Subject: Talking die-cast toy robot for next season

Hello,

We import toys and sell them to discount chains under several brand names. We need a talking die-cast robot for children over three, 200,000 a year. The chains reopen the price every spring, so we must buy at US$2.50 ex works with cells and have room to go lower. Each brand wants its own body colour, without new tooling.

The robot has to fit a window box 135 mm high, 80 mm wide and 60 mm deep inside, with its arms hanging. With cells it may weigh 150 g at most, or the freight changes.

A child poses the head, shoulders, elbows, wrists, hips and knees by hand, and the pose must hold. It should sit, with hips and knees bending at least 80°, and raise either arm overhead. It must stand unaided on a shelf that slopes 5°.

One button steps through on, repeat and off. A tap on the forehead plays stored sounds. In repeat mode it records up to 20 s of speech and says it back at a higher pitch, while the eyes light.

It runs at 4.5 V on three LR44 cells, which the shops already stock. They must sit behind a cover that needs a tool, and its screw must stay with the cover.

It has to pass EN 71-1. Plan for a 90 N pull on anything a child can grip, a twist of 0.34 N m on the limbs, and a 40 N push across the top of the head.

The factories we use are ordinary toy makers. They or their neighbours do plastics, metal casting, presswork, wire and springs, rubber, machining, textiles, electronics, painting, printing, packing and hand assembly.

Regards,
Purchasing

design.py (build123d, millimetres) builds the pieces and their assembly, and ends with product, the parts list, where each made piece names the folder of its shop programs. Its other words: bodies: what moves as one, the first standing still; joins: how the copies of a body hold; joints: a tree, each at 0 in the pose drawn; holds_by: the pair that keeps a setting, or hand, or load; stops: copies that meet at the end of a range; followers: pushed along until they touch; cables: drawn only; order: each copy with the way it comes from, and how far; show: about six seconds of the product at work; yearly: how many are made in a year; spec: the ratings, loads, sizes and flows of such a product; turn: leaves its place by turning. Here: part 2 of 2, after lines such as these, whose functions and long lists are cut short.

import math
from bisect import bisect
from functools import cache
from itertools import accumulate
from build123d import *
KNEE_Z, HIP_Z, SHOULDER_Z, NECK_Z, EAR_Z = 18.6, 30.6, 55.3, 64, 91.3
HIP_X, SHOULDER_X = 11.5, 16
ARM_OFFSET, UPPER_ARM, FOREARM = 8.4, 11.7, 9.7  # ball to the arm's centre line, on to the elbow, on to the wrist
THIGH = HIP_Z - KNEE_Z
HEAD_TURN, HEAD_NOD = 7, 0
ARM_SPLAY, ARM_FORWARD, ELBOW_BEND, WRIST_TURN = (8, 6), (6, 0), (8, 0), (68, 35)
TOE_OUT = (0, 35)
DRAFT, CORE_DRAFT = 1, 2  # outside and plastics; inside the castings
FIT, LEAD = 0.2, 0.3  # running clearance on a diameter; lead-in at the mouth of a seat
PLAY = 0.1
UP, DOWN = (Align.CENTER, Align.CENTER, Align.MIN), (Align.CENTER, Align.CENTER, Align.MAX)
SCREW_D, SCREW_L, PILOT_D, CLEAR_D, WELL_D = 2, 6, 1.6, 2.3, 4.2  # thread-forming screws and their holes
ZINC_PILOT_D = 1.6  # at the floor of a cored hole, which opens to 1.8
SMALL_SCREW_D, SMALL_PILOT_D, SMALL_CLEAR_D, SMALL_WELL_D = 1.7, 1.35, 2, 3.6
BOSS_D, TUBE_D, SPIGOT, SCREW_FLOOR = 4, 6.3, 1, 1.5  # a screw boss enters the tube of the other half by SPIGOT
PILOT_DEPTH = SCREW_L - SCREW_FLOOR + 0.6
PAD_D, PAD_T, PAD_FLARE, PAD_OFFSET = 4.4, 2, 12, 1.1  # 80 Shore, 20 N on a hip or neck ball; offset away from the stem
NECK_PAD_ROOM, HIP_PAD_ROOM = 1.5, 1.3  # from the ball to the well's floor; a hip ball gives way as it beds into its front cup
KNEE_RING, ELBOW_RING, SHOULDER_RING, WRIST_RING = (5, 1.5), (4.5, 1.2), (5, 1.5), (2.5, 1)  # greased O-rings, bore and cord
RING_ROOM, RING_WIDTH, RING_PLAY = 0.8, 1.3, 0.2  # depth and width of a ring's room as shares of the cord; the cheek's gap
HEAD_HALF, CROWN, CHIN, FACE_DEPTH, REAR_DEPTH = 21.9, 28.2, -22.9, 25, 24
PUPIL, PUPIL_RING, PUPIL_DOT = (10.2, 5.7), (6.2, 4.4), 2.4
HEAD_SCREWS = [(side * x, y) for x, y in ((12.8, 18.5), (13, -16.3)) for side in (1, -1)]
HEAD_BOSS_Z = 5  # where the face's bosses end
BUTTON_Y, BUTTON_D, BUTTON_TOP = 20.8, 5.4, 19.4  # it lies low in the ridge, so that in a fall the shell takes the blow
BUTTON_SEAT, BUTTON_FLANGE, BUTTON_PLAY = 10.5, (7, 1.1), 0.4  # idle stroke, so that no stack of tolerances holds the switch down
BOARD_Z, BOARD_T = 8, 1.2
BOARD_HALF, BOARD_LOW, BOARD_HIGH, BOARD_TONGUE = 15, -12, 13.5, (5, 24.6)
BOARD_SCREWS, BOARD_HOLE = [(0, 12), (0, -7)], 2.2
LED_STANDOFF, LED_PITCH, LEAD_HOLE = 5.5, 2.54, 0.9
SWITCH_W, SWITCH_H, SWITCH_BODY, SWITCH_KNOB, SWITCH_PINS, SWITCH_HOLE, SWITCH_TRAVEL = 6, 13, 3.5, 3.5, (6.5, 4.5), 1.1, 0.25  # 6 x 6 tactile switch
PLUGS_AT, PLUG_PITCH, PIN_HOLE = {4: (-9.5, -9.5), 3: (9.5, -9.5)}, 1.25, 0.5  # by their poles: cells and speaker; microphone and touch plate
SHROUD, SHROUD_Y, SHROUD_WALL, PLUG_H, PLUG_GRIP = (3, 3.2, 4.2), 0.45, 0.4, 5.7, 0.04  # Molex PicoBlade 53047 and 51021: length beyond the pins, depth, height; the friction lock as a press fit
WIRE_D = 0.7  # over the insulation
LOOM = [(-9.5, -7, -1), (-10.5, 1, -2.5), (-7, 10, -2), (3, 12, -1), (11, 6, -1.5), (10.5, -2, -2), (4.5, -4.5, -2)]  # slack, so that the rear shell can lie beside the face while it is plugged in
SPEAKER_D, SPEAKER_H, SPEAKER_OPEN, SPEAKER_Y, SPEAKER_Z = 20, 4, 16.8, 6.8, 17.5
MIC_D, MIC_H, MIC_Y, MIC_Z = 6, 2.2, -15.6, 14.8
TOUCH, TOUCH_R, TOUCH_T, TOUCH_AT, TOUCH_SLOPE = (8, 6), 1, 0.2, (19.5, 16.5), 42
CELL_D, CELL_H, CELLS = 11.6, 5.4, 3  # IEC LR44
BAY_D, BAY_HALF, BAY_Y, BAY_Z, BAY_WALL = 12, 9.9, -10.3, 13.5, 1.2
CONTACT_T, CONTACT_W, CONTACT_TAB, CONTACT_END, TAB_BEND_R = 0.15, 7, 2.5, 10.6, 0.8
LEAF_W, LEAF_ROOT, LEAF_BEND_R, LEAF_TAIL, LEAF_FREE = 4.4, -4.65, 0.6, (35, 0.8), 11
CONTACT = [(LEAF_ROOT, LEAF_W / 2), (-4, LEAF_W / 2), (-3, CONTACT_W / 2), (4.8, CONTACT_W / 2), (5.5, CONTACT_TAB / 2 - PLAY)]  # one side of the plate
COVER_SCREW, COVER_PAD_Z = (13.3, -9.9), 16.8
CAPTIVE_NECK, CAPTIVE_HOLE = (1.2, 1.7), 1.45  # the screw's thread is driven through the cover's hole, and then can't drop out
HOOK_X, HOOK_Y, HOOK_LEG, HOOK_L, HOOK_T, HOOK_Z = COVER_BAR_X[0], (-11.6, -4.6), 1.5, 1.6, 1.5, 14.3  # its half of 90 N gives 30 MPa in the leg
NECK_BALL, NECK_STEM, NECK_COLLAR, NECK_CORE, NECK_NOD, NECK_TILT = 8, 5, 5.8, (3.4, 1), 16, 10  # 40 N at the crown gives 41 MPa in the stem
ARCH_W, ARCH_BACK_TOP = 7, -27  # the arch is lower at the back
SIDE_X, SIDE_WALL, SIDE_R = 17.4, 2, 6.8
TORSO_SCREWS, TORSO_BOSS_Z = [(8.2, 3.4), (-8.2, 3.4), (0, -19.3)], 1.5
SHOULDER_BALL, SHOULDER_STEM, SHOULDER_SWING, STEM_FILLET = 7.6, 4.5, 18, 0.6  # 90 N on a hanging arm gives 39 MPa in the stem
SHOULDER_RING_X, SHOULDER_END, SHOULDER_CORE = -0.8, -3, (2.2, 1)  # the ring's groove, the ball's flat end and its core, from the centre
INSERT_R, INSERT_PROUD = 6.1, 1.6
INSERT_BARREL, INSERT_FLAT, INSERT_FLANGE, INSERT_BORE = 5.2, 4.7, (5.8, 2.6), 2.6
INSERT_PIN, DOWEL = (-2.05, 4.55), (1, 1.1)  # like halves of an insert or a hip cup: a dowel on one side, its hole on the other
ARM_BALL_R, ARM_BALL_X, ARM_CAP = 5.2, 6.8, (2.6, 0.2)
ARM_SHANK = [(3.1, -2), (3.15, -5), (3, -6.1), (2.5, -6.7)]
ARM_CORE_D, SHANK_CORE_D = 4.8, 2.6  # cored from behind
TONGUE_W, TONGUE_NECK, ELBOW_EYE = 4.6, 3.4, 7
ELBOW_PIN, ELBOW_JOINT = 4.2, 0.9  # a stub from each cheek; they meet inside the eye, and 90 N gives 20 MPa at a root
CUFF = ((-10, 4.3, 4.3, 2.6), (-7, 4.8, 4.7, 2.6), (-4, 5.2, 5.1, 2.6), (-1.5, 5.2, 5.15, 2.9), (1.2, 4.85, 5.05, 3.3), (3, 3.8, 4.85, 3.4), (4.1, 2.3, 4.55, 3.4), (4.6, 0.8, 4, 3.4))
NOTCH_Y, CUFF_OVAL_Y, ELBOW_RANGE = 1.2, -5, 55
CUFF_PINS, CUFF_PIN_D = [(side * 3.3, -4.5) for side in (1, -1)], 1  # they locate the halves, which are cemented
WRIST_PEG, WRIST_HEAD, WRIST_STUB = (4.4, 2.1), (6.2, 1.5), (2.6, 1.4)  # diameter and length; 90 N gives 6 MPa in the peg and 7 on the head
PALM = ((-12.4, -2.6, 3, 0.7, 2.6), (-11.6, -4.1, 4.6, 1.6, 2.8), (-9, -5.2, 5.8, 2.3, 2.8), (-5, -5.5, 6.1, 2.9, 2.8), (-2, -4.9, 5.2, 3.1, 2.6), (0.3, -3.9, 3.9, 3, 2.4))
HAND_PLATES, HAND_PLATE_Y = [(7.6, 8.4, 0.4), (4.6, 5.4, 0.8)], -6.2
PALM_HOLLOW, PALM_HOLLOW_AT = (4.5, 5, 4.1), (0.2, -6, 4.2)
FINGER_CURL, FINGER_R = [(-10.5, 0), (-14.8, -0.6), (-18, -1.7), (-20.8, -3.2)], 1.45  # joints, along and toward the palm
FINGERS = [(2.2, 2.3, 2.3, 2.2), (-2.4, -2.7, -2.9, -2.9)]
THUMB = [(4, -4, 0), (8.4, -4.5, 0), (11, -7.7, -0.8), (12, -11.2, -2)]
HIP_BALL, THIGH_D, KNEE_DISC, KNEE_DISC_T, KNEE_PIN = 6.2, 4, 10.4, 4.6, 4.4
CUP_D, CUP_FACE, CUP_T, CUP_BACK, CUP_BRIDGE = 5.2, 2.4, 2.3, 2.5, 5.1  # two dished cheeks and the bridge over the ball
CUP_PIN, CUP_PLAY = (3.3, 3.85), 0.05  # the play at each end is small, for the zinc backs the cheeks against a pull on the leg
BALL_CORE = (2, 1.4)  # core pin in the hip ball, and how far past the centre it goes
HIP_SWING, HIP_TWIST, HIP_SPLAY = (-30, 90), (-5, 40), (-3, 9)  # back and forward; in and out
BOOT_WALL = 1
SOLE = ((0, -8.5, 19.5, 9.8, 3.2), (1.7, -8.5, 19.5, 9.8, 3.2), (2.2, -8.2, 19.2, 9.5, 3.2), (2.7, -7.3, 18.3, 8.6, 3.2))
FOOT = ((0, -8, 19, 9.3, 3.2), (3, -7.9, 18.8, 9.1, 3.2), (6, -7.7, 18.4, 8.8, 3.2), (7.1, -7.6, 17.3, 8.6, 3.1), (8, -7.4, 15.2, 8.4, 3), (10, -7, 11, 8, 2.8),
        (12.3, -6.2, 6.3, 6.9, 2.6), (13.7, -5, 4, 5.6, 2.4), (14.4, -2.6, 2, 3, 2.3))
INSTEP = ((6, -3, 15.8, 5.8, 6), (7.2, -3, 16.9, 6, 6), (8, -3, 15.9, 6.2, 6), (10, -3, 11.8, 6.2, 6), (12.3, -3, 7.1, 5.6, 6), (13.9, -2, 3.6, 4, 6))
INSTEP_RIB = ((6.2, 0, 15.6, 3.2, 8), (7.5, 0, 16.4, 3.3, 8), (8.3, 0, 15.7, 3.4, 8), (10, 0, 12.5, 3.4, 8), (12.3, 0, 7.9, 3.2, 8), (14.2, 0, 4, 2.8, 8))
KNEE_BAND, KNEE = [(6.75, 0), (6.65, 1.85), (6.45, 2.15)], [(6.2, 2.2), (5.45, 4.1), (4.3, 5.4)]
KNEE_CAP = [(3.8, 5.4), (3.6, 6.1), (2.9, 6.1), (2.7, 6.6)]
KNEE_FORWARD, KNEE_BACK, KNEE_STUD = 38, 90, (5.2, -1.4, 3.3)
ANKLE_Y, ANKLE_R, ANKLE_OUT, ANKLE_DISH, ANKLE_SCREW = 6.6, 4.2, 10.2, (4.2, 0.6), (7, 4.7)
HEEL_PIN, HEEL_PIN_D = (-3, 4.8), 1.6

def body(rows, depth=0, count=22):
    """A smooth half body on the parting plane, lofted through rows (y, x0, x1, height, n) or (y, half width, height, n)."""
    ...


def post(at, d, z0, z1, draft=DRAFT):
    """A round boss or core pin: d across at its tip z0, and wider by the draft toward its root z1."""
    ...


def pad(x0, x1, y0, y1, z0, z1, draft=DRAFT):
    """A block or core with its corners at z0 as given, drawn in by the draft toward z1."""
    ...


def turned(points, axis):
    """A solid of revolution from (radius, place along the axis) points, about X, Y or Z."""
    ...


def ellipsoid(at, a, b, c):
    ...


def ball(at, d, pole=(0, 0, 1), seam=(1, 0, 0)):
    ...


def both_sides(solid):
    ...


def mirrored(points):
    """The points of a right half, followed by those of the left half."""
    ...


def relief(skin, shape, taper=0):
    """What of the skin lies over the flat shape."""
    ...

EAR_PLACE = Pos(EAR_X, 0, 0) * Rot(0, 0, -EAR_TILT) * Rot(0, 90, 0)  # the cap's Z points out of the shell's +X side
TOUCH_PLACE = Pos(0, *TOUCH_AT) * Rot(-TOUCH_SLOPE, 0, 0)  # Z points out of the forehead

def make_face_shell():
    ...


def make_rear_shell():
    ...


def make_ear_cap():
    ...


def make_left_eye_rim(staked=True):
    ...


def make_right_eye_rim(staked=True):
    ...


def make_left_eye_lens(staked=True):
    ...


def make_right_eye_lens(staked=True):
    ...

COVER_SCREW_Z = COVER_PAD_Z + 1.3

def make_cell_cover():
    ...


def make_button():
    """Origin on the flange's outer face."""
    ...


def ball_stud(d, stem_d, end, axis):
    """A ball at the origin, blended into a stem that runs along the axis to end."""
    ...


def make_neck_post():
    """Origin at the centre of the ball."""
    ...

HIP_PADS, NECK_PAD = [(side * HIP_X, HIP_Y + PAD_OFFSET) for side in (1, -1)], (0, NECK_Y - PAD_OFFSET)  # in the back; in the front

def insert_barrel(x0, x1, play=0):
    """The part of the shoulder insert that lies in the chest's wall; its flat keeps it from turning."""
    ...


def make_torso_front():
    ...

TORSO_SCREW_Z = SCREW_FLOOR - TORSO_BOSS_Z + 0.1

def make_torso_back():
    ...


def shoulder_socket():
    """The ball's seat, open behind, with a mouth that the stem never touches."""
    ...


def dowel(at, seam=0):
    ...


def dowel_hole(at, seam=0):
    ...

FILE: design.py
@cache
def make_shoulder_insert():
    """One of the two halves round a shoulder ball; origin at the ball's centre, X outward. The ball's ring spreads them onto the flats of the saddles."""
    out, inside, (flange, thick) = SIDE_X - SHOULDER_X + PLAY, SIDE_X - SIDE_WALL - SHOULDER_X - PLAY, INSERT_FLANGE
    face, (x, y) = SIDE_X + INSERT_PROUD - SHOULDER_X, INSERT_PIN
    with BuildPart() as insert:
        add(turned([(0, out - 0.06), (INSERT_R - LEAD, out), (INSERT_R, out + LEAD), (INSERT_R, face - 0.15), (0, face + 0.05)], "X"))
        fillet(insert.edges().filter_by(GeomType.CIRCLE).sort_by(Axis.X)[-1], 0.9)
        add(insert_barrel(inside - 0.5, out + 0.5))
        add(turned([(0, inside + 0.06), (flange - LEAD, inside), (flange, inside - LEAD), (flange, inside - thick + 0.1), (0, inside - thick - 0.1)], "X"))
        add(shoulder_socket(), mode=Mode.SUBTRACT)
        split(bisect_by=Plane.XY)
        add(dowel((x, y)))
        add(dowel_hole((x, -y)), mode=Mode.SUBTRACT)
    return insert.part


def cup_room():
    """Between the cheeks and under the bridge, which stays out of sight behind the arch."""
    arch_r = ARCH_W / 2 + PLAY
    with BuildPart() as room:
        add(post((0, 0), 2 * arch_r, -2, CUP_BACK + 1))
        add(both_sides(turned([(0, CUP_FACE), (CUP_D / 2, CUP_FACE), (CUP_D / 2, 9), (0, 9)], "X")), mode=Mode.SUBTRACT)
        add(ball((0, 0, 0), HIP_BALL + CUP_PLAY, (1, 0, 0), (0, 0, -1)))
    return room.part


@cache
def make_hip_cup():
    """One of the two halves round a hip ball; origin at the ball's centre. The pad presses the ball into the front one; the gap between the two is the joint's clearance."""
    r, reach, (x, y) = CUP_D / 2, CUP_FACE + CUP_T, CUP_PIN
    with BuildPart() as cup:
        with BuildSketch(Plane.YZ):
            Circle(r)
            Rectangle(CUP_BRIDGE, CUP_BACK - PLAY, align=(Align.MIN, Align.MIN))
        extrude(amount=reach + 1, both=True)
        with BuildPart(mode=Mode.INTERSECT) as block:
            add(pad(-reach, reach, -r - 1, CUP_BRIDGE - PLAY, FIT / 2, CUP_BACK, 0.5))
            chamfer(block.edges().group_by(Axis.Z)[-1], LEAD)
        add([cup_room(), dowel_hole((-x, y), FIT / 2)], mode=Mode.SUBTRACT)
        add(dowel((x, y), FIT / 2))
    return cup.part


def make_friction_pad():
    with BuildPart() as rubber:
        Cylinder(PAD_D / 2, PAD_T, align=UP)
    return rubber.part


def make_o_ring(bore, cord):
    with BuildPart() as ring:
        Torus((bore + cord) / 2, cord / 2)
    return ring.part


def ring_groove(ring, face):
    """Round a pivot, in the cheek opposite the link's face."""
    bore, cord = ring
    return post((0, 0), bore + 2.25 * cord, face + RING_ROOM * cord, face, CORE_DRAFT)


# ---------------------------------------------------------------- arm

def elbow_bore():
    r = (ELBOW_PIN + FIT) / 2
    return Pos(0, -UPPER_ARM, 0) * turned([(0, 0), (r - 0.05, 0), (r + 0.15, 22), (0, 22)], "X")


def arm_cores():
    return [post((ARM_BALL_X + 1, 0), ARM_CORE_D - 0.3, 2.6, -6), post((ARM_OFFSET, ARM_SHANK[1][1] + 0.1), SHANK_CORE_D - 0.2, 1.4, -6)]


def shoulder_core():
    d, end = SHOULDER_CORE
    return turned([(0, end), (d / 2 - 0.1, end), (d / 2 + 0.1, -14), (0, -14)], "X")


def shoulder_groove():
    """Round the ball, for its friction ring."""
    cord, x = SHOULDER_RING[1], SHOULDER_RING_X
    floor, half = math.sqrt(((SHOULDER_BALL + FIT) / 2) ** 2 - x ** 2) - RING_ROOM * cord, RING_WIDTH * cord / 2
    return turned([(floor, x - half + 0.25), (floor + 0.25, x - half), (5, x - half - 0.1), (5, x + half + 0.1), (floor + 0.25, x + half), (floor, x + half - 0.25)], "X")


@cache
def make_left_upper_arm():
    """Origin at the centre of the shoulder ball, X outward."""
    slope, face = math.tan(math.radians(SHOULDER_SWING - 1)), (SIDE_X + INSERT_PROUD - SHOULDER_X) / math.cos(math.radians(SHOULDER_SWING))
    half = TONGUE_W / 2
    with BuildPart() as tongue:
        with BuildSketch(Plane.ZY.offset(-ARM_OFFSET)):
            with Locations((0, -UPPER_ARM)):
                Rectangle(TONGUE_NECK, UPPER_ARM + ARM_SHANK[1][1], align=(Align.CENTER, Align.MIN))
                Circle(ELBOW_EYE / 2)
        extrude(amount=half + 1, both=True)
        cheeks = pad(ARM_OFFSET - half, ARM_OFFSET + half, -20, 0, 0, 5, 0.5)
        add(cheeks + cheeks.mirror(Plane.XY), mode=Mode.INTERSECT)
    with BuildPart() as arm:
        add(ball((ARM_BALL_X, 0, 0), 2 * ARM_BALL_R, (1, 0, 0), (0, 0, -1)))
        add(turned([(0, face), (8, face + 8 * slope), (8, 15), (0, 15)], "X"), mode=Mode.INTERSECT)  # lands on the insert at full swing, and the stem is pulled, not bent
        end = ARM_BALL_X + ARM_BALL_R + ARM_CAP[1]
        add(turned([(0, ARM_BALL_X), (ARM_CAP[0] + 0.6, ARM_BALL_X), (ARM_CAP[0], end - 0.4), (ARM_CAP[0] - 0.5, end - 0.1), (0, end)], "X"))
        add(ball_stud(SHOULDER_BALL, SHOULDER_STEM, ARM_BALL_X - 1, "X"))
        add(Pos(ARM_OFFSET, 0, 0) * turned([(0, ARM_SHANK[0][1]), *ARM_SHANK, (0, ARM_SHANK[-1][1] - 0.1)], "Y"))
        add(tongue.part)
        add([elbow_bore(), *arm_cores(), shoulder_core(), shoulder_groove()], mode=Mode.SUBTRACT)
        split(bisect_by=Plane.YZ.offset(SHOULDER_END))
    return arm.part


def make_right_upper_arm():
    with BuildPart() as arm:
        mirror(make_left_upper_arm(), Plane.YZ)
    return arm.part


def wrist_bore():
    """For the peg, its head, and the friction ring on the stub beyond."""
    (d, long), (head, thick), (stub, high) = WRIST_PEG, WRIST_HEAD, WRIST_STUB
    y0, y1, ring = -FOREARM + long - PLAY, -FOREARM + long + thick + PLAY, stub / 2 + RING_ROOM * WRIST_RING[1]
    r, head_r = (d + FIT) / 2, (head + FIT) / 2
    return turned([(0, -25), (r, -25), (r, y0 - LEAD), (r + LEAD, y0), (head_r, y0), (head_r, y1), (ring, y1), (ring, y1 + high), (0, y1 + high)], "Y")


def elbow_notch(play=0):
    """Room for the upper arm's eye; its two sloping ends stop the tongue."""
    with BuildPart() as notch:
        with BuildSketch(Plane.XY.offset(-1)):
            Circle(ELBOW_EYE / 2 + 0.25)
            with Locations((0, NOTCH_Y)):
                Rectangle(30, 15, align=(Align.CENTER, Align.MIN))
            with Locations(Rot(0, 0, ELBOW_RANGE), Rot(0, 0, -ELBOW_RANGE)):
                Rectangle(TONGUE_NECK + 0.04, 15, align=(Align.CENTER, Align.MIN))
        extrude(amount=TONGUE_W / 2 + play + 1)
    return notch.part


@cache
def forearm_blank(play=0):
    """Origin on the elbow axis."""
    x = CUFF[2][1]
    with BuildPart() as blank:
        add(body(CUFF, count=16))
        add(pad(-9, 9, -FOREARM, 9, 0, 9), mode=Mode.INTERSECT)
        add(both_sides(ellipsoid((x + 0.55, CUFF_OVAL_Y, 0), 1.2, 3.5, 3.2)), mode=Mode.SUBTRACT)
        add(both_sides(ellipsoid((x - 0.9, CUFF_OVAL_Y, 0), 1.1, 2.5, 2.1) & pad(0, 9, -12, 0, 0, 5)))
        add([elbow_notch(play), wrist_bore()], mode=Mode.SUBTRACT)
    return blank.part


def elbow_stub(tip, root):
    """One end of the elbow's pivot, with a lead-in at its tip and a blend at its root."""
    r = ELBOW_PIN / 2
    return turned([(0, tip), (r - LEAD, tip), (r - 0.03, tip + LEAD), (r, root - 0.15), (r + 0.15, root), (r + 0.15, root + 0.3), (0, root + 0.3)], "Z")


ELBOW_SCREW_Z = TONGUE_W / 2 + 0.9
ELBOW_PILOT_END = SCREW_L - ELBOW_SCREW_Z + 0.8


def make_outer_forearm():
    """The screw draws the two stubs tight together, so the turning eye can't loosen it."""
    with BuildPart() as half:
        add(forearm_blank(RING_PLAY))
        add(ring_groove(ELBOW_RING, TONGUE_W / 2), mode=Mode.SUBTRACT)
        add(elbow_stub(-ELBOW_JOINT, TONGUE_W / 2 + RING_ROOM * ELBOW_RING[1]))
        add(post((0, 0), SMALL_PILOT_D - 0.1, ELBOW_PILOT_END, -ELBOW_JOINT - 0.1, 0.5), mode=Mode.SUBTRACT)
        add([post(at, CUFF_PIN_D, -1.2, 0.5) for at in CUFF_PINS])
    return half.part


def make_inner_forearm():
    with BuildPart() as half:
        add([forearm_blank(), elbow_stub(ELBOW_JOINT, TONGUE_W / 2)])
        add([post((0, 0), SMALL_WELL_D, ELBOW_SCREW_Z, 7, 5), post((0, 0), SMALL_CLEAR_D, 0, 7)], mode=Mode.SUBTRACT)
        add([post(at, CUFF_PIN_D + PLAY, 1.5, -0.5) for at in CUFF_PINS], mode=Mode.SUBTRACT)
    return half.part


def digit(joints, r):
    """A finger: a bone from joint to joint, and a knuckle at each."""
    joints = [Vector(j) for j in joints]
    with BuildPart() as finger:
        for a, b in zip(joints, joints[1:]):
            add(Solid.make_cone(r, r - 0.1, (b - a).length, Plane(a, z_dir=b - a)))
            add(ball(b, 2 * r + 0.3, b - a, (b - a).cross(Vector(0, 0, 1))))
    return finger.part


@cache
def make_left_hand():
    """Origin at the wrist, X toward the thumb, Z out of the palm."""
    (d, long), (head, thick), (stub, high) = WRIST_PEG, WRIST_HEAD, WRIST_STUB
    top = long + thick
    with BuildPart() as back:
        add(body(PALM, count=14))
        for wide, tall, proud in HAND_PLATES:
            with BuildSketch(mode=Mode.PRIVATE) as plate:
                with Locations((0, HAND_PLATE_Y)):
                    RectangleRounded(wide, tall, wide / 3)
            add(relief(body(PALM, -proud, 14), plate.sketch))
        add(pad(-9, 9, -15, -PLAY, 0, 6), mode=Mode.INTERSECT)
    with BuildPart() as hand:
        add(body(PALM, count=14))
        add(pad(-9, 9, -15, -PLAY, 0, 6), mode=Mode.INTERSECT)
        add(back.part.mirror(Plane.XY))
        add(ellipsoid(PALM_HOLLOW_AT, *PALM_HOLLOW), mode=Mode.SUBTRACT)
        add([digit([(x, y, -z) for x, (y, z) in zip(across, FINGER_CURL)], FINGER_R) for across in FINGERS])
        add(digit([(x, y, -z) for x, y, z in THUMB], FINGER_R + 0.2))
        add(turned([(0, -1), (d / 2, -1), (d / 2, long - LEAD), (d / 2 + LEAD, long), (head / 2 - 0.1, long), (head / 2, long + 0.1), (head / 2, top - LEAD), (head / 2 - LEAD, top),
                    (stub / 2, top), (stub / 2, top + high - LEAD), (stub / 2 - LEAD, top + high), (0, top + high)], "Y"))
    return hand.part


def make_right_hand():
    with BuildPart() as hand:
        mirror(make_left_hand(), Plane.YZ)
    return hand.part


# ---------------------------------------------------------------- leg

def hip_ball_core():
    """Open toward the outer cheek, which hides it; the pad rubs a whole face."""
    d, past = BALL_CORE
    return post((0, 0), d - 0.1, -past, HIP_BALL)


def make_thigh_link():
    """Origin at the centre of the hip ball, Z along the knee axis."""
    half, r, bore = KNEE_DISC_T / 2, KNEE_DISC / 2, KNEE_PIN / 2 + 0.1
    with BuildPart() as link:
        add(ball((0, 0, 0), HIP_BALL, (0, 1, 0)))
        add(turned([(0, 0), (THIGH_D / 2, 0), (THIGH_D / 2, r - 1 - THIGH), (0, r - 1 - THIGH)], "Y"))
        add(Pos(0, -THIGH, 0) * turned([(bore, 0), (bore + 0.05, half - 0.3), (bore + 0.35, half), (r - 0.35, half), (r - 0.05, half - 0.25), (r, 0),
                                       (r - 0.05, 0.25 - half), (r - 0.35, -half), (bore + 0.35, -half), (bore + 0.05, 0.3 - half)], "Z"))
        add(hip_ball_core(), mode=Mode.SUBTRACT)
    return link.part


def knee_slot(play=0):
    """The pocket for the disc, and the slot whose two ends stop the thigh."""
    with BuildPart() as slot:
        with BuildSketch(Plane((0, KNEE_Z, -1))):
            Circle(KNEE_DISC / 2 + 0.25)
            for angle in (-KNEE_FORWARD, (KNEE_BACK - KNEE_FORWARD) / 2, KNEE_BACK):
                with Locations(Rot(0, 0, angle)):
                    Rectangle(THIGH_D + 0.04, 30, align=(Align.CENTER, Align.MIN))
            Polygon((0, 0), *((-20 * math.sin(a), 20 * math.cos(a)) for a in map(math.radians, (-KNEE_FORWARD, 0, 45, KNEE_BACK))), align=None)
        extrude(amount=KNEE_DISC_T / 2 + play + 1)
    return slot.part


def boot_room(depth=BOOT_WALL):
    return body(FOOT, depth) & pad(-12, 22, depth + 0.05, KNEE_Z - KNEE_DISC / 2 - depth - 0.3, -0.1, 12, CORE_DRAFT)


@cache
def boot_blank(play=0):
    """Origin on the sole under the knee, X toward the toe."""
    with BuildPart() as knee:
        with BuildSketch(Plane.XZ):
            with BuildLine():
                ThreePointArc(*KNEE)
                Polyline(KNEE[-1], *KNEE_CAP, (0, KNEE_CAP[-1][1]), (0, 0), *KNEE_BAND, KNEE[0])
            make_face()
        revolve(axis=Axis.Z)
        add(ball(KNEE_STUD, 2.2))
    with BuildPart() as blank:
        add([body(FOOT), body(SOLE, count=10)])
        add(body(INSTEP, count=16))
        add(body(INSTEP_RIB, count=16))
        add(Pos(0, KNEE_Z, 0) * knee.part)
        add(Pos(0, ANKLE_Y, 0) * turned([(0, 5), (ANKLE_R + 0.4, 5), (ANKLE_R, ANKLE_OUT - 0.8), (ANKLE_R - 0.8, ANKLE_OUT), (0, ANKLE_OUT)], "Z"))
        add([boot_room(), knee_slot(play), post((0, ANKLE_Y), ANKLE_DISH[0], ANKLE_OUT - ANKLE_DISH[1], 12, 20)], mode=Mode.SUBTRACT)
    return blank.part


KNEE_SCREW_Z, ANKLE_BOSS_Z = KNEE_DISC_T / 2 + SCREW_FLOOR, 2.5


def boot_wells():
    return [post((0, KNEE_Z), WELL_D, KNEE_SCREW_Z, 8, CORE_DRAFT), post(ANKLE_SCREW, WELL_D, SCREW_FLOOR - ANKLE_BOSS_Z, 12, CORE_DRAFT)]


def make_boot_screw_half():
    with BuildPart() as half:
        add(boot_blank())
        add([post(ANKLE_SCREW, TUBE_D, -ANKLE_BOSS_Z - SPIGOT, 9, CORE_DRAFT) - (pad(-12, 22, -1, 15, 1, 12) - boot_room(0.6)), post(HEEL_PIN, HEEL_PIN_D + 2, 0, 9, CORE_DRAFT) & boot_room(0.6)])
        add(pad(ANKLE_SCREW[0] - 2, ANKLE_SCREW[0] + 2, 0.7, ANKLE_SCREW[1], 0, 9, -CORE_DRAFT) & boot_room(0.6))  # web from the tube to the sole
        add(post(HEEL_PIN, HEEL_PIN_D, -1.6, 0.5, CORE_DRAFT))
        add(boot_wells(), mode=Mode.SUBTRACT)
        add(post(ANKLE_SCREW, BOSS_D + 2 * PLAY, -ANKLE_BOSS_Z, -ANKLE_BOSS_Z - 2, 5), mode=Mode.SUBTRACT)
        add([post((0, KNEE_Z), CLEAR_D, 2, 5, CORE_DRAFT), post(ANKLE_SCREW, CLEAR_D, -ANKLE_BOSS_Z - 1, 0, CORE_DRAFT)], mode=Mode.SUBTRACT)
    return half.part


def make_boot_boss_half():
    tip = -KNEE_DISC_T / 2  # the screw draws the other cheek tight onto the boss, so the turning disc can't loosen it
    with BuildPart() as half:
        add(boot_blank(RING_PLAY))
        add(Pos(0, KNEE_Z, 0) * ring_groove(KNEE_RING, KNEE_DISC_T / 2), mode=Mode.SUBTRACT)
        add([post((0, KNEE_Z), KNEE_PIN - 0.2, tip, 4, 1.2), post(ANKLE_SCREW, BOSS_D, ANKLE_BOSS_Z, 9, CORE_DRAFT) & boot_room(0.6)])
        add(post(HEEL_PIN, HEEL_PIN_D + 2, 0, 9, CORE_DRAFT) & boot_room(0.6))
        add([post((0, KNEE_Z), ZINC_PILOT_D, tip + PILOT_DEPTH, tip - 0.1, 1.2), post(ANKLE_SCREW, ZINC_PILOT_D, ANKLE_BOSS_Z + PILOT_DEPTH, ANKLE_BOSS_Z - 0.1, 1.2)], mode=Mode.SUBTRACT)
        add(post(HEEL_PIN, HEEL_PIN_D + 0.05, 3.5, -0.1, CORE_DRAFT), mode=Mode.SUBTRACT)
        mirror(about=Plane.YZ, mode=Mode.REPLACE)
    return half.part


# ---------------------------------------------------------------- electrics

BOARD_OUTLINE = mirrored([(BOARD_HALF, BOARD_LOW), (BOARD_HALF, BOARD_HIGH), (BOARD_TONGUE[0], BOARD_HIGH + 2), BOARD_TONGUE])
LED_SPOTS = [(side * PUPIL[0], PUPIL[1]) for side in (1, -1)]

def make_board():
    with BuildPart() as board:
        with BuildSketch():
            Polygon(*BOARD_OUTLINE, align=None)
            with Locations(*BOARD_SCREWS):
                Circle(BOARD_HOLE / 2, mode=Mode.SUBTRACT)
            with Locations(*LED_SPOTS), GridLocations(LED_PITCH, 1, 2, 1):
                Circle(LEAD_HOLE / 2, mode=Mode.SUBTRACT)
            with Locations((0, BUTTON_Y)), GridLocations(*SWITCH_PINS, 2, 2):
                Circle(SWITCH_HOLE / 2, mode=Mode.SUBTRACT)
            for poles, at in PLUGS_AT.items():
                with Locations(at), GridLocations(PLUG_PITCH, 1, poles, 1):
                    Circle(PIN_HOLE / 2, mode=Mode.SUBTRACT)
        extrude(amount=BOARD_T)
    return board.part


LEAF_RISE = BAY_HALF - CELLS * CELL_H / 2 - 2 * (LEAF_BEND_R + CONTACT_T)  # from the hairpin to the crest, with the cells in
LEAF_SLOPE, LEAF_L = math.degrees(math.atan2(LEAF_RISE, -LEAF_ROOT)), math.hypot(LEAF_RISE, LEAF_ROOT)
TAB_FOLD = BAY_D / 2 + BAY_WALL - TAB_BEND_R + 0.02  # where the tab starts to bend round the floor
TAB_FOOT = CONTACT_END - TAB_FOLD - math.pi / 2 * (TAB_BEND_R + CONTACT_T / 2)


def make_cell_contact(fold=90):
    """Origin on the cells' axis, X toward the floor of the bay; the tab is folded over behind the floor after fitting."""
    side, (tail_angle, tail) = [*CONTACT, (TAB_FOLD if fold else CONTACT_END, CONTACT[-1][1])], LEAF_TAIL
    with BuildPart() as contact:
        with BuildSketch():
            Polygon(*[(x, -y) for x, y in side], *reversed(side), align=None)
        extrude(amount=CONTACT_T)
        with BuildSketch(Plane.XZ):
            with BuildLine():
                hairpin = JernArc((LEAF_ROOT, CONTACT_T / 2), (-1, 0), LEAF_BEND_R + CONTACT_T / 2, LEAF_SLOPE - 180)
                leaf = PolarLine(hairpin @ 1, LEAF_L, LEAF_SLOPE)
                crest = JernArc(leaf @ 1, leaf % 1, LEAF_BEND_R + CONTACT_T / 2, -LEAF_SLOPE - tail_angle)
                PolarLine(crest @ 1, tail, -tail_angle)
            trace(line_width=CONTACT_T)
        extrude(amount=LEAF_W / 2, both=True)
        if fold:
            with BuildSketch(Plane.XZ):
                with BuildLine():
                    bend = JernArc((TAB_FOLD, CONTACT_T / 2), (1, 0), TAB_BEND_R + CONTACT_T / 2, fold)
                    PolarLine(bend @ 1, TAB_FOOT, fold)
                trace(line_width=CONTACT_T)
            extrude(amount=CONTACT[-1][1], both=True)
    return contact.part


def make_touch_plate():
    with BuildPart() as plate:
        with BuildSketch():
            RectangleRounded(*TOUCH, TOUCH_R)
        extrude(amount=TOUCH_T)
    return plate.part


def make_cell():
    """LR44; the minus cap is on top."""
    with BuildPart() as cell:
        Cylinder(CELL_D / 2, CELL_H - 0.4, align=UP)
        fillet(cell.edges().filter_by(GeomType.CIRCLE), 0.4)
        Cylinder(4.3, CELL_H, align=UP)
    return cell.part


def make_led():
    with BuildPart() as led:
        Cylinder(1.5, 5.2, align=UP)
        fillet(led.edges().sort_by(Axis.Z)[-1], 1.4)
        Cylinder(1.9, 1, align=UP)
        with GridLocations(LED_PITCH, 1, 2, 1):
            Box(0.5, 0.5, LED_STANDOFF + BOARD_T + 1, align=DOWN)
    return led.part


def make_switch_body():
    with BuildPart() as switch:
        Box(SWITCH_W, SWITCH_W, SWITCH_BODY, align=UP)
        with Locations((0, 0, SWITCH_BODY)):
            Cylinder(SWITCH_KNOB / 2 + 0.05, 0.8 + SWITCH_TRAVEL, align=DOWN, mode=Mode.SUBTRACT)
        with Locations((0, 0, 1.3)), GridLocations(*SWITCH_PINS, 2, 2):
            Box(0.6, 0.7, 3.5, align=DOWN)
    return switch.part


def make_switch_knob():
    with BuildPart() as knob:
        with Locations((0, 0, SWITCH_H)):
            Cylinder(SWITCH_KNOB / 2, SWITCH_H - SWITCH_BODY + 0.8, align=DOWN)
        chamfer(knob.edges().sort_by(Axis.Z)[-1], 0.15)
    return knob.part


def socket_room(poles, grip=0):
    """What the plug fills: the shroud's inside, and the slot for the rib that keys it."""
    long, deep, high = SHROUD
    with BuildPart() as room:
        with Locations((0, SHROUD_Y, 1.2)):
            Box((poles - 1) * PLUG_PITCH + long - 2 * SHROUD_WALL + grip, deep - 2 * SHROUD_WALL, high, align=UP)
            with Locations((0, -SHROUD_WALL, 0)):
                Box((poles - 1) * PLUG_PITCH, deep - 2 * SHROUD_WALL, high, align=UP)
    return room.part


def make_socket(poles):
    """Origin on the board, between the pins."""
    long, deep, high = SHROUD
    with BuildPart() as socket:
        with Locations((0, SHROUD_Y, 0)):
            Box((poles - 1) * PLUG_PITCH + long, deep, high, align=UP)
        add(socket_room(poles), mode=Mode.SUBTRACT)
        with GridLocations(PLUG_PITCH, 1, poles, 1):
            Box(0.3, 0.3, BOARD_T + 1, align=DOWN)
    return socket.part


def make_plug(poles):
    long, deep, high = SHROUD
    with BuildPart() as plug:
        add(socket_room(poles, PLUG_GRIP))
        with Locations((0, SHROUD_Y, PLUG_H)):
            Box((poles - 1) * PLUG_PITCH + long, deep, PLUG_H - high - 0.5, align=DOWN)
    return plug.part


def make_speaker():
    """The rim's front lies on z = 0; cone, basket, magnet and the terminal strip are one unit."""
    r, cone = SPEAKER_D / 2, SPEAKER_OPEN / 2
    with BuildPart() as speaker:
        add(turned([(0, -0.3), (2, -0.5), (3.6, -1.2), (cone - 1.5, -0.3), (cone, -0.3), (cone, 0), (r, 0), (r, -1), (8.1, -1), (7.7, -2.5), (5, -2.5), (5, -SPEAKER_H), (0, -SPEAKER_H)], "Z"))
        with Locations((0, -6.2, -2.5)):
            Box(3.8, 1.7, 0.7, align=DOWN)
    return speaker.part


def make_microphone():
    with BuildPart() as mic:
        Cylinder(MIC_D / 2, MIC_H, align=UP)
        fillet(mic.edges().filter_by(GeomType.CIRCLE), 0.2)
        Cylinder(2.2, MIC_H + 0.2, align=UP)  # dust cloth
        with GridLocations(2.2, 1, 2, 1):
            Cylinder(0.65, 0.2, align=DOWN)
    return mic.part


def make_screw(d):
    """Pan-head thread-forming screw with a cross recess."""
    with BuildPart() as screw:
        add(turned([(0, -SCREW_L), (0.1 * d, -SCREW_L), (d / 2, 0.8 * d - SCREW_L), (d / 2, 0), (0.95 * d, 0), (0.95 * d, 0.48 * d), (0.65 * d, 0.83 * d), (0, 0.83 * d)], "Z"))
        with Locations((0, 0, 0.83 * d)):
            Box(1.1 * d, 0.25 * d, 0.9 * d, mode=Mode.SUBTRACT)
            Box(0.25 * d, 1.1 * d, 0.9 * d, mode=Mode.SUBTRACT)
    return screw.part


def make_captive_screw():
    d, long = CAPTIVE_NECK
    with BuildPart() as screw:
        add(make_screw(SMALL_SCREW_D))
        add(turned([(d / 2, 0), (SMALL_SCREW_D, 0), (SMALL_SCREW_D, -long), (d / 2, -long)], "Z"), mode=Mode.SUBTRACT)
    return screw.part


# ---------------------------------------------------------------- places; each pair is right, left

def facing(turn):
    """Stands a piece up, with its pull toward the front (0), the robot's left (90), the back (180) or its right (-90)."""
    return Rot(0, 0, turn) * Rot(90, 0, 0)


SIDES = (-1, 1)
TORSO = Pos(0, 0, SHOULDER_Z)
NECK = Pos(0, 0, NECK_Z) * Rot(0, 0, HEAD_TURN) * Rot(HEAD_NOD, 0, 0)
FACE, REAR = (NECK * Pos(0, 0, EAR_Z - NECK_Z) * facing(turn) for turn in (0, 180))
SOCKETS = [Pos(s * SHOULDER_X, 0, SHOULDER_Z) for s in SIDES]
SHOULDERS = [at * Rot(-forward, 0, 0) * Rot(0, -s * splay, 0) for s, at, forward, splay in zip(SIDES, SOCKETS, ARM_FORWARD, ARM_SPLAY)]
ELBOWS = [at * Pos(s * ARM_OFFSET, 0, -UPPER_ARM) * Rot(-bend, 0, 0) for s, at, bend in zip(SIDES, SHOULDERS, ELBOW_BEND)]
WRISTS = [at * Pos(0, 0, -FOREARM) * facing(-s * (90 + turn)) for s, at, turn in zip(SIDES, ELBOWS, WRIST_TURN)]
CUFFS = [at * facing(-s * 90) for s, at in zip(SIDES, ELBOWS)]  # the inner halves
HIPS = [Pos(s * HIP_X, 0, HIP_Z) for s in SIDES]
THIGHS = [at * Rot(0, 0, s * toe) for s, at, toe in zip(SIDES, HIPS, TOE_OUT)]
BOOTS = [at * Pos(0, 0, -HIP_Z) * facing(-90) for at in THIGHS]  # the screw halves
PADS = [*(TORSO * facing(180) * Pos(*at, HIP_BALL / 2 + HIP_PAD_ROOM - PAD_T) for at in HIP_PADS), TORSO * facing(0) * Pos(*NECK_PAD, NECK_BALL / 2 + NECK_PAD_ROOM - PAD_T)]
OTHER_HALF = Rot(0, 180, 0)
BAY = REAR * Pos(0, BAY_Y, BAY_Z)
CONTACTS = [BAY * Rot(0, 0, turn) * Pos(-BAY_HALF, 0, 0) * Rot(0, 90, 0) for turn in (0, 180)]  # minus, plus
SWITCH = FACE * Pos(0, BUTTON_Y, BOARD_Z) * OTHER_HALF
BUTTON = REAR * Pos(0, BUTTON_Y, BUTTON_SEAT)
PLUGS = {poles: FACE * Pos(*at, BOARD_Z) * OTHER_HALF for poles, at in PLUGS_AT.items()}
SPEAKER = REAR * Pos(0, SPEAKER_Y, SPEAKER_Z)
MIC = FACE * Pos(0, MIC_Y, MIC_Z - MIC_H)
TOUCH_PLATE = FACE * TOUCH_PLACE * Pos(0, 0, -TOUCH_T - 0.02)

if __name__ == "__main__":
    screw, small_screw = make_screw(SCREW_D), make_screw(SMALL_SCREW_D)
    insert, cup, thigh, ear, contact, cell, led = make_shoulder_insert(), make_hip_cup(), make_thigh_link(), make_ear_cap(), make_cell_contact(), make_cell(), make_led()
    rubber, (shoulder_ring, elbow_ring, wrist_ring, knee_ring) = make_friction_pad(), (make_o_ring(*ring) for ring in (SHOULDER_RING, ELBOW_RING, WRIST_RING, KNEE_RING))
    outer, inner, screw_half, boss_half = make_outer_forearm(), make_inner_forearm(), make_boot_screw_half(), make_boot_boss_half()
    assembly = Compound(children=[
        TORSO * facing(0) * make_torso_front(),  # Torso front-1
        TORSO * facing(180) * make_torso_back(),  # Torso back-1
        *[TORSO * facing(180) * Pos(*at, TORSO_SCREW_Z) * screw for at in TORSO_SCREWS],  # Torso screw
        *[at * Rot(0, 0, 90 - 90 * s) * Rot(s * half, 0, 0) * insert for s, at in zip(SIDES, SOCKETS) for half in (90, -90)],  # Shoulder insert
        *[at * facing(turn) * cup for at in HIPS for turn in (0, 180)],  # Hip cup
        *[at * rubber for at in PADS],  # Friction pad
        SHOULDERS[0] * facing(0) * make_right_upper_arm(),  # Right upper arm-1
        SHOULDERS[1] * facing(0) * make_left_upper_arm(),  # Left upper arm-1
        *[at * Rot(0, 90 * s, 0) * Pos(0, 0, SHOULDER_RING_X) * shoulder_ring for s, at in zip(SIDES, SHOULDERS)],  # Shoulder ring
        *[at * OTHER_HALF * outer for at in CUFFS],  # Outer forearm
        *[at * inner for at in CUFFS],  # Inner forearm
        *[at * Pos(0, 0, ELBOW_SCREW_Z) * small_screw for at in CUFFS],  # Elbow screw
        *[at * Pos(0, 0, -(TONGUE_W + RING_ROOM * ELBOW_RING[1]) / 2) * elbow_ring for at in CUFFS],  # Elbow ring
        WRISTS[0] * make_right_hand(),  # Right hand-1
        WRISTS[1] * make_left_hand(),  # Left hand-1
        *[at * Pos(0, WRIST_PEG[1] + WRIST_HEAD[1] + WRIST_RING[1] * 0.6, 0) * Rot(90, 0, 0) * wrist_ring for at in WRISTS],  # Wrist ring
        *[at * facing(90 * s) * thigh for s, at in zip(SIDES, THIGHS)],  # Thigh link
        *[at * screw_half for at in BOOTS],  # Boot screw half
        *[at * OTHER_HALF * boss_half for at in BOOTS],  # Boot boss half
        *[at * Pos(0, KNEE_Z, KNEE_SCREW_Z) * screw for at in BOOTS],  # Knee screw
        *[at * Pos(0, KNEE_Z, -(KNEE_DISC_T + RING_ROOM * KNEE_RING[1]) / 2) * knee_ring for at in BOOTS],  # Knee ring
        *[at * Pos(*ANKLE_SCREW, SCREW_FLOOR - ANKLE_BOSS_Z) * screw for at in BOOTS],  # Ankle screw
        NECK * facing(0) * make_neck_post(),  # Neck post-1
        FACE * make_face_shell(),  # Face shell-1
        REAR * make_rear_shell(),  # Rear shell-1
        *[REAR * Pos(*at, SCREW_FLOOR - HEAD_BOSS_Z) * screw for at in HEAD_SCREWS],  # Head screw
        *[shell * EAR_PLACE * ear for shell in (REAR, FACE)],  # Ear cap
        FACE * make_right_eye_rim(),  # Right eye rim-1
        FACE * make_left_eye_rim(),  # Left eye rim-1
        FACE * make_right_eye_lens(),  # Right eye lens-1
        FACE * make_left_eye_lens(),  # Left eye lens-1
        FACE * Pos(0, 0, BOARD_Z) * make_board(),  # Board-1
        *[FACE * Pos(*at, BOARD_Z) * OTHER_HALF * screw for at in BOARD_SCREWS],  # Board screw
        *[FACE * Pos(*at, BOARD_Z + BOARD_T + LED_STANDOFF) * led for at in LED_SPOTS],  # Eye LED
        SWITCH * make_switch_body(),  # Switch body-1
        SWITCH * make_switch_knob(),  # Switch knob-1
        PLUGS[4] * make_socket(4),  # Rear socket-1
        PLUGS[4] * make_plug(4),  # Rear plug-1
        PLUGS[3] * make_socket(3),  # Face socket-1
        PLUGS[3] * make_plug(3),  # Face plug-1
        BUTTON * make_button(),  # Button-1
        SPEAKER * make_speaker(),  # Speaker-1
        MIC * make_microphone(),  # Microphone-1
        TOUCH_PLATE * make_touch_plate(),  # Touch plate-1
        *[at * contact for at in CONTACTS],  # Cell contact
        *[BAY * Rot(0, -90, 0) * Pos(0, 0, (k - CELLS / 2) * CELL_H) * cell for k in range(CELLS)],  # Cell
        REAR * make_cell_cover(),  # Cell cover-1
        REAR * Pos(*COVER_SCREW, COVER_SCREW_Z) * make_captive_screw(),  # Cover screw-1
    ])


def spot(place, x=0, y=0, z=0):
    return [round(v, 3) for v in (place * Pos(x, y, z)).position]


def way(place, x=0, y=0, z=0):
    return [round(v, 5) for v in (place * Pos(x, y, z)).position - place.position]


def copies(piece, count):
    return [f"{piece}-{k + 1}" for k in range(count)]


def made(name, material, finish, **more):
    return {name: {"folder": name.lower().replace(" ", "_"), "material": material, "finish": finish, **more}}


def wire(colour, poles, pole, *points):
    """From its pole of a plug, through (place, x, y, z) points."""
    start = spot(PLUGS[poles], (pole - (poles + 1) / 2) * PLUG_PITCH, 0, PLUG_H)
    return {"d": WIRE_D, "finish": f"{colour} plastic", "through": [["head", start, way(FACE, z=-1)], *(["head", spot(*p)] for p in points)]}


def loom(pole):
    """The loop in which the four leads of the rear plug lie side by side; with it each is over 70 mm long."""
    (x, y, z), lower = LOOM[0], (pole - 1) * (WIRE_D + 0.2)
    return [(FACE, x, y, z - lower) for x, y, z in ((x - (pole - 2.5) * PLUG_PITCH, y, z), *LOOM[1:])]


def put(place, names, x=0, y=0, z=0, travel=20):
    return {"put": names, "from": way(place, x, y, z), "travel": travel}


def arm(k, side):
    """Bodies, joints, stops and assembly steps of the right (0) or left (1) arm."""
    upper, hand, outer, inner, screw = f"{side.title()} upper arm-1", f"{side.title()} hand-1", *(f"{piece}-{k + 1}" for piece in ("Outer forearm", "Inner forearm", "Elbow screw"))
    s, splay, bend = SIDES[k], ARM_SPLAY[k], ELBOW_BEND[k]
    (shoulder_ring, ring, wrist_ring), spare = (f"{joint} ring-{k + 1}" for joint in ("Shoulder", "Elbow", "Wrist")), 3
    bodies = {f"{side} upper arm": [upper, shoulder_ring], f"{side} forearm": [outer, inner, screw, ring], f"{side} hand": [hand, wrist_ring]}
    raised, thumb_forward = {f"{side} shoulder.lean": 90, f"{side} shoulder.turn": -s * (SHOULDER_SWING - spare - splay)}, {f"{side} wrist": WRIST_TURN[k] + 30}
    joints = [
        # lean is the full turn about the side-to-side axis, turn the swing in and out; the hand passes the ear swung out, and swings in before the chest.
        # The stem moves in a cone of SHOULDER_SWING; tilt lists only what the swing leaves of it
        {"name": f"{side} shoulder", "type": "ball", "on": "torso", "moves": f"{side} upper arm", "at": spot(SOCKETS[k]), "axis": [0, 1, 0],
         "range": {"lean": [-180, 180], "turn": [s * splay - SHOULDER_SWING, s * splay + SHOULDER_SWING], "tilt": [-spare, spare]},
         "after": thumb_forward | raised, "holds_by": [shoulder_ring, f"Shoulder insert-{2 * k + 1}"]},
        {"name": f"{side} elbow", "type": "hinge", "on": f"{side} upper arm", "moves": f"{side} forearm", "at": spot(ELBOWS[k]), "axis": way(ELBOWS[k], x=-1),
         "range": [-ELBOW_RANGE - bend, ELBOW_RANGE - bend], "after": thumb_forward, "holds_by": [ring, upper]},
        {"name": f"{side} wrist", "type": "hinge", "on": f"{side} forearm", "moves": f"{side} hand", "at": spot(WRISTS[k]), "axis": way(WRISTS[k], y=s),
         "after": {f"{side} elbow": 35}, "holds_by": [wrist_ring, inner]}]
    ringed = [{"group": f"{side} upper arm", "steps": [{"put": [upper]}, put(SHOULDERS[k], [shoulder_ring], x=-s, travel=5)]},
              {"group": f"{side} hand", "steps": [{"put": [hand]}, put(WRISTS[k], [wrist_ring], y=1, travel=5)]}]
    steps = [{"put": [outer]}, *(put(CUFFS[k], [name], z=1) for name in (ring, f"@{side} upper arm", f"@{side} hand")), *(put(CUFFS[k], [name], z=1, travel=8) for name in (inner, screw))]
    stops = [{"joint": f"{side} elbow", "at": end * ELBOW_RANGE - bend, "between": [outer, upper]} for end in (-1, 1)]
    return bodies, joints, stops, [*ringed, {"group": f"{side} arm", "steps": steps}]


def leg(k, side):
    thigh, boss_half, screw_half, knee_screw, ankle_screw = (f"{piece}-{k + 1}" for piece in ("Thigh link", "Boot boss half", "Boot screw half", "Knee screw", "Ankle screw"))
    s, ring, rubber = SIDES[k], f"Knee ring-{k + 1}", f"Friction pad-{k + 1}"
    bodies = {f"{side} thigh": [thigh], f"{side} boot": [boss_half, screw_half, knee_screw, ankle_screw, ring]}
    clear = {f"{side} wrist": WRIST_TURN[k] + 30, f"{side} shoulder.turn": -SIDES[k] * (SHOULDER_SWING - ARM_SPLAY[k]), "left hip.turn": -TOE_OUT[1]}
    joints = [
        # lean is the swing fore and aft, tilt the splay, turn the twist, which the other boot ends. The pad presses the ball into the front cup.
        {"name": f"{side} hip", "type": "ball", "on": "torso", "moves": f"{side} thigh", "at": spot(HIPS[k]), "axis": [0, 0, 1],
         "range": {"lean": list(HIP_SWING), "turn": sorted(s * (twist - TOE_OUT[k]) for twist in HIP_TWIST), "tilt": sorted(-s * splay for splay in HIP_SPLAY)},
         "after": clear, "holds_by": [rubber, thigh], "lifted": True},
        {"name": f"{side} knee", "type": "hinge", "on": f"{side} thigh", "moves": f"{side} boot", "at": spot(THIGHS[k], z=-THIGH), "axis": way(THIGHS[k], x=1),
         "range": [-KNEE_FORWARD, KNEE_BACK], "after": clear, "holds_by": [ring, thigh], "lifted": True}]
    steps = [{"put": [boss_half]}, put(BOOTS[k], [ring], z=1), put(BOOTS[k], [thigh], z=1), put(BOOTS[k], [screw_half], z=1), put(BOOTS[k], [knee_screw, ankle_screw], z=1)]
    stops = [{"joint": f"{side} knee", "at": end, "between": [boss_half, thigh]} for end in (-KNEE_FORWARD, KNEE_BACK)]
    return bodies, joints, stops, [{"group": f"{side} leg", "steps": steps}]


LIMBS = [limb(k, side) for limb in (arm, leg) for k, side in enumerate(("right", "left"))]
EYES = ["Right eye rim-1", "Left eye rim-1", "Right eye lens-1", "Left eye lens-1"]
TURQUOISE, WHITE, BLACK, POM = "#4fb3b8", "#f2f1ea plastic", "#1b1b1d plastic", "acetal (POM)"
TAPPING, SMALL_TAPPING = ({"bought": f"TAPPING {d}x{SCREW_L}"} for d in (SCREW_D, SMALL_SCREW_D))
SWITCH_UNIT = "tact push switch 6 x 6, 13 high, 0.25 travel, 12 V 50 mA"

product = {
    "name": "Talking die-cast toy robot",
    "yearly": 200000,
    "pieces": {
        **made("Torso front", "zinc", f"{TURQUOISE} paint"), **made("Torso back", "zinc", f"{TURQUOISE} paint"),
        **made("Boot screw half", "zinc", f"{TURQUOISE} paint"), **made("Boot boss half", "zinc", f"{TURQUOISE} paint"),
        **made("Shoulder insert", POM, WHITE), **made("Hip cup", POM, WHITE), **made("Thigh link", "PA6-GF30", BLACK), **made("Neck post", POM, BLACK),
        **made("Right upper arm", "PA6", BLACK), **made("Left upper arm", "PA6", BLACK),
        **made("Outer forearm", "ABS", WHITE), **made("Inner forearm", "ABS", WHITE), **made("Right hand", "PA6", BLACK), **made("Left hand", "PA6", BLACK),
        **made("Face shell", "ABS", WHITE), **made("Rear shell", "ABS", WHITE), **made("Cell cover", "ABS", WHITE), **made("Button", "ABS", WHITE),
        **made("Ear cap", "ABS", f"{TURQUOISE} plastic"),
        **made("Right eye rim", "ABS", "#b4b4ba paint", set=True), **made("Left eye rim", "ABS", "#b4b4ba paint", set=True),
        **made("Right eye lens", "PC", "#10160e smoked plastic", set=True), **made("Left eye lens", "PC", "#10160e smoked plastic", set=True),
        **made("Board", "FR4", "green"), **made("Cell contact", "stainless spring steel 301", "nickel", flexible=True, set=True), **made("Touch plate", "brass C260", "brass"),
        **made("Friction pad", "rubber NBR", "black rubber"),
        **{f"{joint} ring": {"bought": f"ORING {bore}x{cord}"} for joint, (bore, cord) in (("Shoulder", SHOULDER_RING), ("Elbow", ELBOW_RING), ("Wrist", WRIST_RING), ("Knee", KNEE_RING))},
        "Torso screw": TAPPING, "Knee screw": TAPPING, "Ankle screw": TAPPING, "Head screw": TAPPING, "Board screw": TAPPING,
        "Elbow screw": SMALL_TAPPING,
        "Cover screw": {"bought": "captive cross-head tapping screw 1.7 x 6", "material": "zinc steel", "finish": "zinc steel", "grams": 0.15,
                        "threads": [{"male": True, "d": SMALL_SCREW_D, "pitch": -0.7, "from": [0, 0, -CAPTIVE_NECK[1]], "to": [0, 0, -SCREW_L]}]},
        "Eye LED": {"bought": "LED 3 mm, green, 2.9 V 20 mA", "material": "epoxy", "finish": "clear", "grams": 0.12},
        "Switch body": {"bought": SWITCH_UNIT, "material": "pa6", "finish": "black plastic", "grams": 0.25},
        "Switch knob": {"bought": SWITCH_UNIT, "material": "pom", "finish": "grey plastic", "grams": 0.13},
        **{f"{shell} {part}": {"bought": f"Molex PicoBlade {part} {series}-0{poles}{ending}, {poles} poles, 1.25 mm, 1 A", "material": "pa6", "finish": WHITE, "grams": 0.08}
           for shell, poles in (("Rear", 4), ("Face", 3)) for part, series, ending in (("socket", 53047, "10"), ("plug", 51021, "00"))},
        "Speaker": {"bought": "film-cone speaker 20 mm, 32 ohm 0.25 W", "material": "zinc steel", "finish": "zinc steel", "grams": 2.5},
        "Microphone": {"bought": "electret microphone 6 mm, 2 V, -42 dB", "material": "aluminium", "finish": "aluminium", "grams": 0.2},
        "Cell": {"bought": "LR44 alkaline button cell 1.5 V", "material": "steel", "finish": "nickel", "grams": 1.95},
    },
    "bodies": {
        "torso": ["Torso front-1", "Torso back-1"],
        "head": ["Neck post-1", "Face shell-1", "Rear shell-1", *copies("Head screw", 4), *copies("Ear cap", 2), *EYES, "Board-1", *copies("Board screw", 2), *copies("Eye LED", 2),
                 "Rear socket-1", "Rear plug-1", "Face socket-1", "Face plug-1",
                 "Switch body-1", "Speaker-1", "Microphone-1", "Touch plate-1", *copies("Cell contact", 2), *copies("Cell", CELLS), "Cell cover-1", "Cover screw-1"],
        "button": ["Button-1"], "knob": ["Switch knob-1"],
        **{name: members for bodies, *_ in LIMBS for name, members in bodies.items()},
    },
    "joins": [
        *([piece, "Face shell-1", "stake"] for piece in EYES),
        *([piece, "Face shell-1", "glue"] for piece in ("Microphone-1", "Touch plate-1")), ["Speaker-1", "Rear shell-1", "glue"],
        *([outer, inner, "glue"] for outer, inner in zip(copies("Outer forearm", 2), copies("Inner forearm", 2))),  # solvent cement on the seam, from the notch to the wrist
        *([rubber, casting, "glue"] for rubber, casting in zip(copies("Friction pad", 3), ("Torso back-1", "Torso back-1", "Torso front-1"))),  # cut from self-adhesive sheet
        *([piece, "Board-1", "solder"] for piece in (*copies("Eye LED", 2), "Switch body-1", "Rear socket-1", "Face socket-1")),
        *([f"{shell} plug-1", f"{shell} socket-1", "press"] for shell in ("Rear", "Face")),
        *([piece, "Rear shell-1", "stake"] for piece in copies("Cell contact", 2)),
    ],
    # No drives: it has no motor; every joint is set by hand and held by friction.
    "joints": [
        {"name": "neck", "type": "ball", "on": "torso", "moves": "head", "at": spot(NECK), "axis": [0, 0, 1],
         "range": {"turn": [-180, 180], "tilt": [-NECK_TILT, NECK_TILT], "lean": [-NECK_NOD, NECK_NOD]}, "holds_by": ["Friction pad-3", "Neck post-1"]},  # it turns on without end
        {"name": "button", "type": "slide", "on": "head", "moves": "button", "at": spot(BUTTON), "axis": way(BUTTON, z=-1), "range": [0, BUTTON_PLAY + SWITCH_TRAVEL]},
        {"name": "switch", "type": "slide", "on": "head", "moves": "knob", "at": spot(SWITCH), "axis": way(SWITCH, z=-1), "range": [0, SWITCH_TRAVEL]},
        *(joint for _, joints, *_ in LIMBS for joint in joints),
    ],
    "followers": [{"joint": "switch", "between": ["Switch knob-1", "Button-1"], "toward": -1}],
    "stops": [stop for *_, stops, _ in LIMBS for stop in stops],
    # Rails: 4.5 V from three LR44 cells in series, through fuse F1 and reverse guard Q2, for the speaker's bridge U5 and the LEDs; 2.5 V from U4, 16 mA at most, for the chips.
    # Speech takes 26 mA and a full tone 47, which leave 3.5 and 3.1 V on cells of 1.3 V and 5 ohm. No wire crosses a joint.
    # Controller U1 drives the speaker through U5 and both LEDs (on the board) through Q1. It reads the microphone through amplifier U6,
    # the plate in the forehead through touch detector U3, and the switch (on the board).
    # Rear plug: red and black from the cell contacts, the blue pair to the speaker. Face plug: white and green from the microphone, yellow from the plate.
    # Each lead is soldered to its part before that is fitted.
    "cables": [
        wire("red", 4, 1, *loom(1), (FACE, -1, -6.5, -1.7), (FACE, -5, -9, -2.8), (CONTACTS[1], TAB_FOLD + TAB_BEND_R + CONTACT_T, 0, 2.5)),
        wire("black", 4, 2, *loom(2), (FACE, 1.8, -7.3, -3.3), (FACE, 3.3, -10.2, -4.2), (CONTACTS[0], TAB_FOLD + TAB_BEND_R + CONTACT_T, 0, 2.5)),
        wire("blue", 4, 3, *loom(3), (FACE, -1, -1.5, -7), (SPEAKER, 1, -6.2, -3.2)),
        wire("blue", 4, 4, *loom(4), (FACE, 1.2, -1.5, -8), (SPEAKER, -1, -6.2, -3.2)),
        wire("white", 3, 1, (FACE, 9.3, -10.8, -1.7), (FACE, 4, -14, -1.7), (FACE, -0.3, MIC_Y, 2.5), (FACE, -1.1, MIC_Y, 8), (MIC, -1.1, 0, -0.2)),
        wire("green", 3, 2, (FACE, 7.9, -11, -0.6), (FACE, 4.3, -13.6, -0.3), (FACE, 1.6, -15.3, 3.5), (FACE, 1.1, MIC_Y, 8), (MIC, 1.1, 0, -0.2)),
        wire("yellow", 3, 3, (FACE, 8.4, -7.3, -0.6), (FACE, 8.8, -3, 0.5), (FACE, 9, 4, 3), (FACE, 8, 12, 3.5), (FACE, 7, 16.5, 6), (FACE, 6, 18, 11), (TOUCH_PLATE, 3, -1.5, 0)),
    ],
    "order": [
        *(group for *_, groups in LIMBS for group in groups),
        {"group": "back", "steps": [{"put": ["Torso back-1"]}, put(TORSO, copies("Friction pad", 2), y=-1)]},
        # The front casting lies on its face, and each piece is laid in it from above. Nothing is squeezed until the screws draw the back down.
        {"put": ["Torso front-1"]},
        put(TORSO, ["Friction pad-3", "Shoulder insert-1", "Shoulder insert-3", "Hip cup-1", "Hip cup-3"], y=1),
        put(TORSO, ["Neck post-1"], y=1), put(TORSO, ["@right leg"], y=1, travel=50), put(TORSO, ["@left leg"], y=1, travel=50),
        *({"put": [f"@{side} arm"], "path": [[0, 0.4 * SHOULDER_BALL, 0], [s * 25, 0, 0]]} for s, side in zip(SIDES, ("right", "left"))),
        put(TORSO, ["Shoulder insert-2", "Shoulder insert-4", "Hip cup-2", "Hip cup-4"], y=1),
        put(TORSO, ["@back"], y=1), put(TORSO, copies("Torso screw", 3), y=1),
        {"group": "board", "steps": [{"put": ["Board-1"]}, put(FACE, copies("Eye LED", 2), z=1), put(FACE, ["Switch body-1", "Switch knob-1"], z=-1),
                                     put(FACE, ["Rear socket-1", "Face socket-1"], z=-1)]},
        {"group": "face", "steps": [{"put": ["Face shell-1"]}, put(FACE, EYES[2:], z=1), put(FACE, EYES[:2], z=1), put(FACE, ["Microphone-1", "Touch plate-1"], z=-1),
                                    put(FACE, ["@board"], z=-1, travel=30), put(FACE, copies("Board screw", 2), z=-1), put(FACE, ["Face plug-1"], z=-1), put(FACE, copies("Ear cap", 2), z=-1)]},
        {"group": "rear", "steps": [{"put": ["Rear shell-1"]}, put(REAR, copies("Cell contact", 2), z=1), put(REAR, ["Speaker-1"], z=-1, travel=30), put(REAR, ["Button-1"], z=-1, travel=30)]},
        put(FACE, ["@face"], z=1, travel=30), put(FACE, ["Rear plug-1"], z=-1), put(REAR, ["@rear"], z=1, travel=30), put(REAR, copies("Head screw", 4), z=1, travel=35),
        *(put(REAR, [cell], z=1) for cell in ("Cell-1", "Cell-3", "Cell-2")),
        {"put": ["Cell cover-1"], "turn": {"at": spot(REAR, HOOK_X, BAY_Y, HOOK_Z + 6), "axis": way(REAR, y=-1), "angle": 10},
         "path": [way(REAR, 0.6, 0, 0.2), way(REAR, z=15)]},
        put(REAR, ["Cover screw-1"], z=1),
    ],
    "show": [
        {"move": {"button": BUTTON_PLAY + SWITCH_TRAVEL}, "seconds": 0.3},
        {"move": {"button": 0}, "light": True, "seconds": 0.3},
        {"move": {"neck.turn": -45, "neck.tilt": 6, "right wrist": 95, "left wrist": 65, "right shoulder.turn": 7, "left shoulder.turn": -9}, "seconds": 0.7},
        {"move": {"right shoulder.lean": 115, "right elbow": 40, "left shoulder.lean": -45, "left elbow": 45}, "seconds": 0.9},
        {"move": {"right elbow": -20, "right wrist": 0, "neck.lean": -8}, "seconds": 0.4},
        {"move": {"right elbow": 40, "right wrist": 95, "neck.lean": 8}, "seconds": 0.4},
        {"move": {"right hip.lean": 75, "right knee": 60, "neck.turn": 0, "neck.lean": 0}, "seconds": 0.7},
        {"move": {"right hip.lean": 0, "right knee": 0, "neck.turn": 35, "neck.tilt": -6, "right shoulder.lean": -45, "left shoulder.lean": 120}, "seconds": 0.9},
        {"move": {"left hip.turn": -TOE_OUT[1], "left hip.lean": 70, "left knee": 55, "left elbow": 0}, "seconds": 0.7},
        {"move": {"left hip.turn": 0, "left hip.lean": 0, "left knee": 0, "left shoulder.lean": 0, "right shoulder.lean": 0, "right elbow": 0, "neck.turn": 0, "neck.tilt": 0}, "seconds": 0.9},
    ],
    "spec": {"size": [None, None, 120], "grams": 118, "volts": 4.5,  # with cells
             # EN 71-1 abuse tests: a pull of 90 N and a twist of 0.34 N m; and a child's push of 40 N across the crown
             "loads": [{"on": "Face shell-1", "newtons": 90, "way": [0, 0, 1]}, {"on": "Cell cover-1", "newtons": 90, "way": way(REAR, z=1)},
                       *({"on": piece, "newtons": 90, "way": [0, 0, -1]} for piece in ("Boot screw half-1", "Left hand-1", "Outer forearm-2")),
                       {"on": "Face shell-1", "newtons": 40, "way": way(FACE, z=-1), "at": spot(FACE, 0, CROWN - 1, 5)},
                       {"joint": "right knee", "newton_metres": 0.34}, {"joint": "right elbow", "newton_metres": 0.34}]},
}
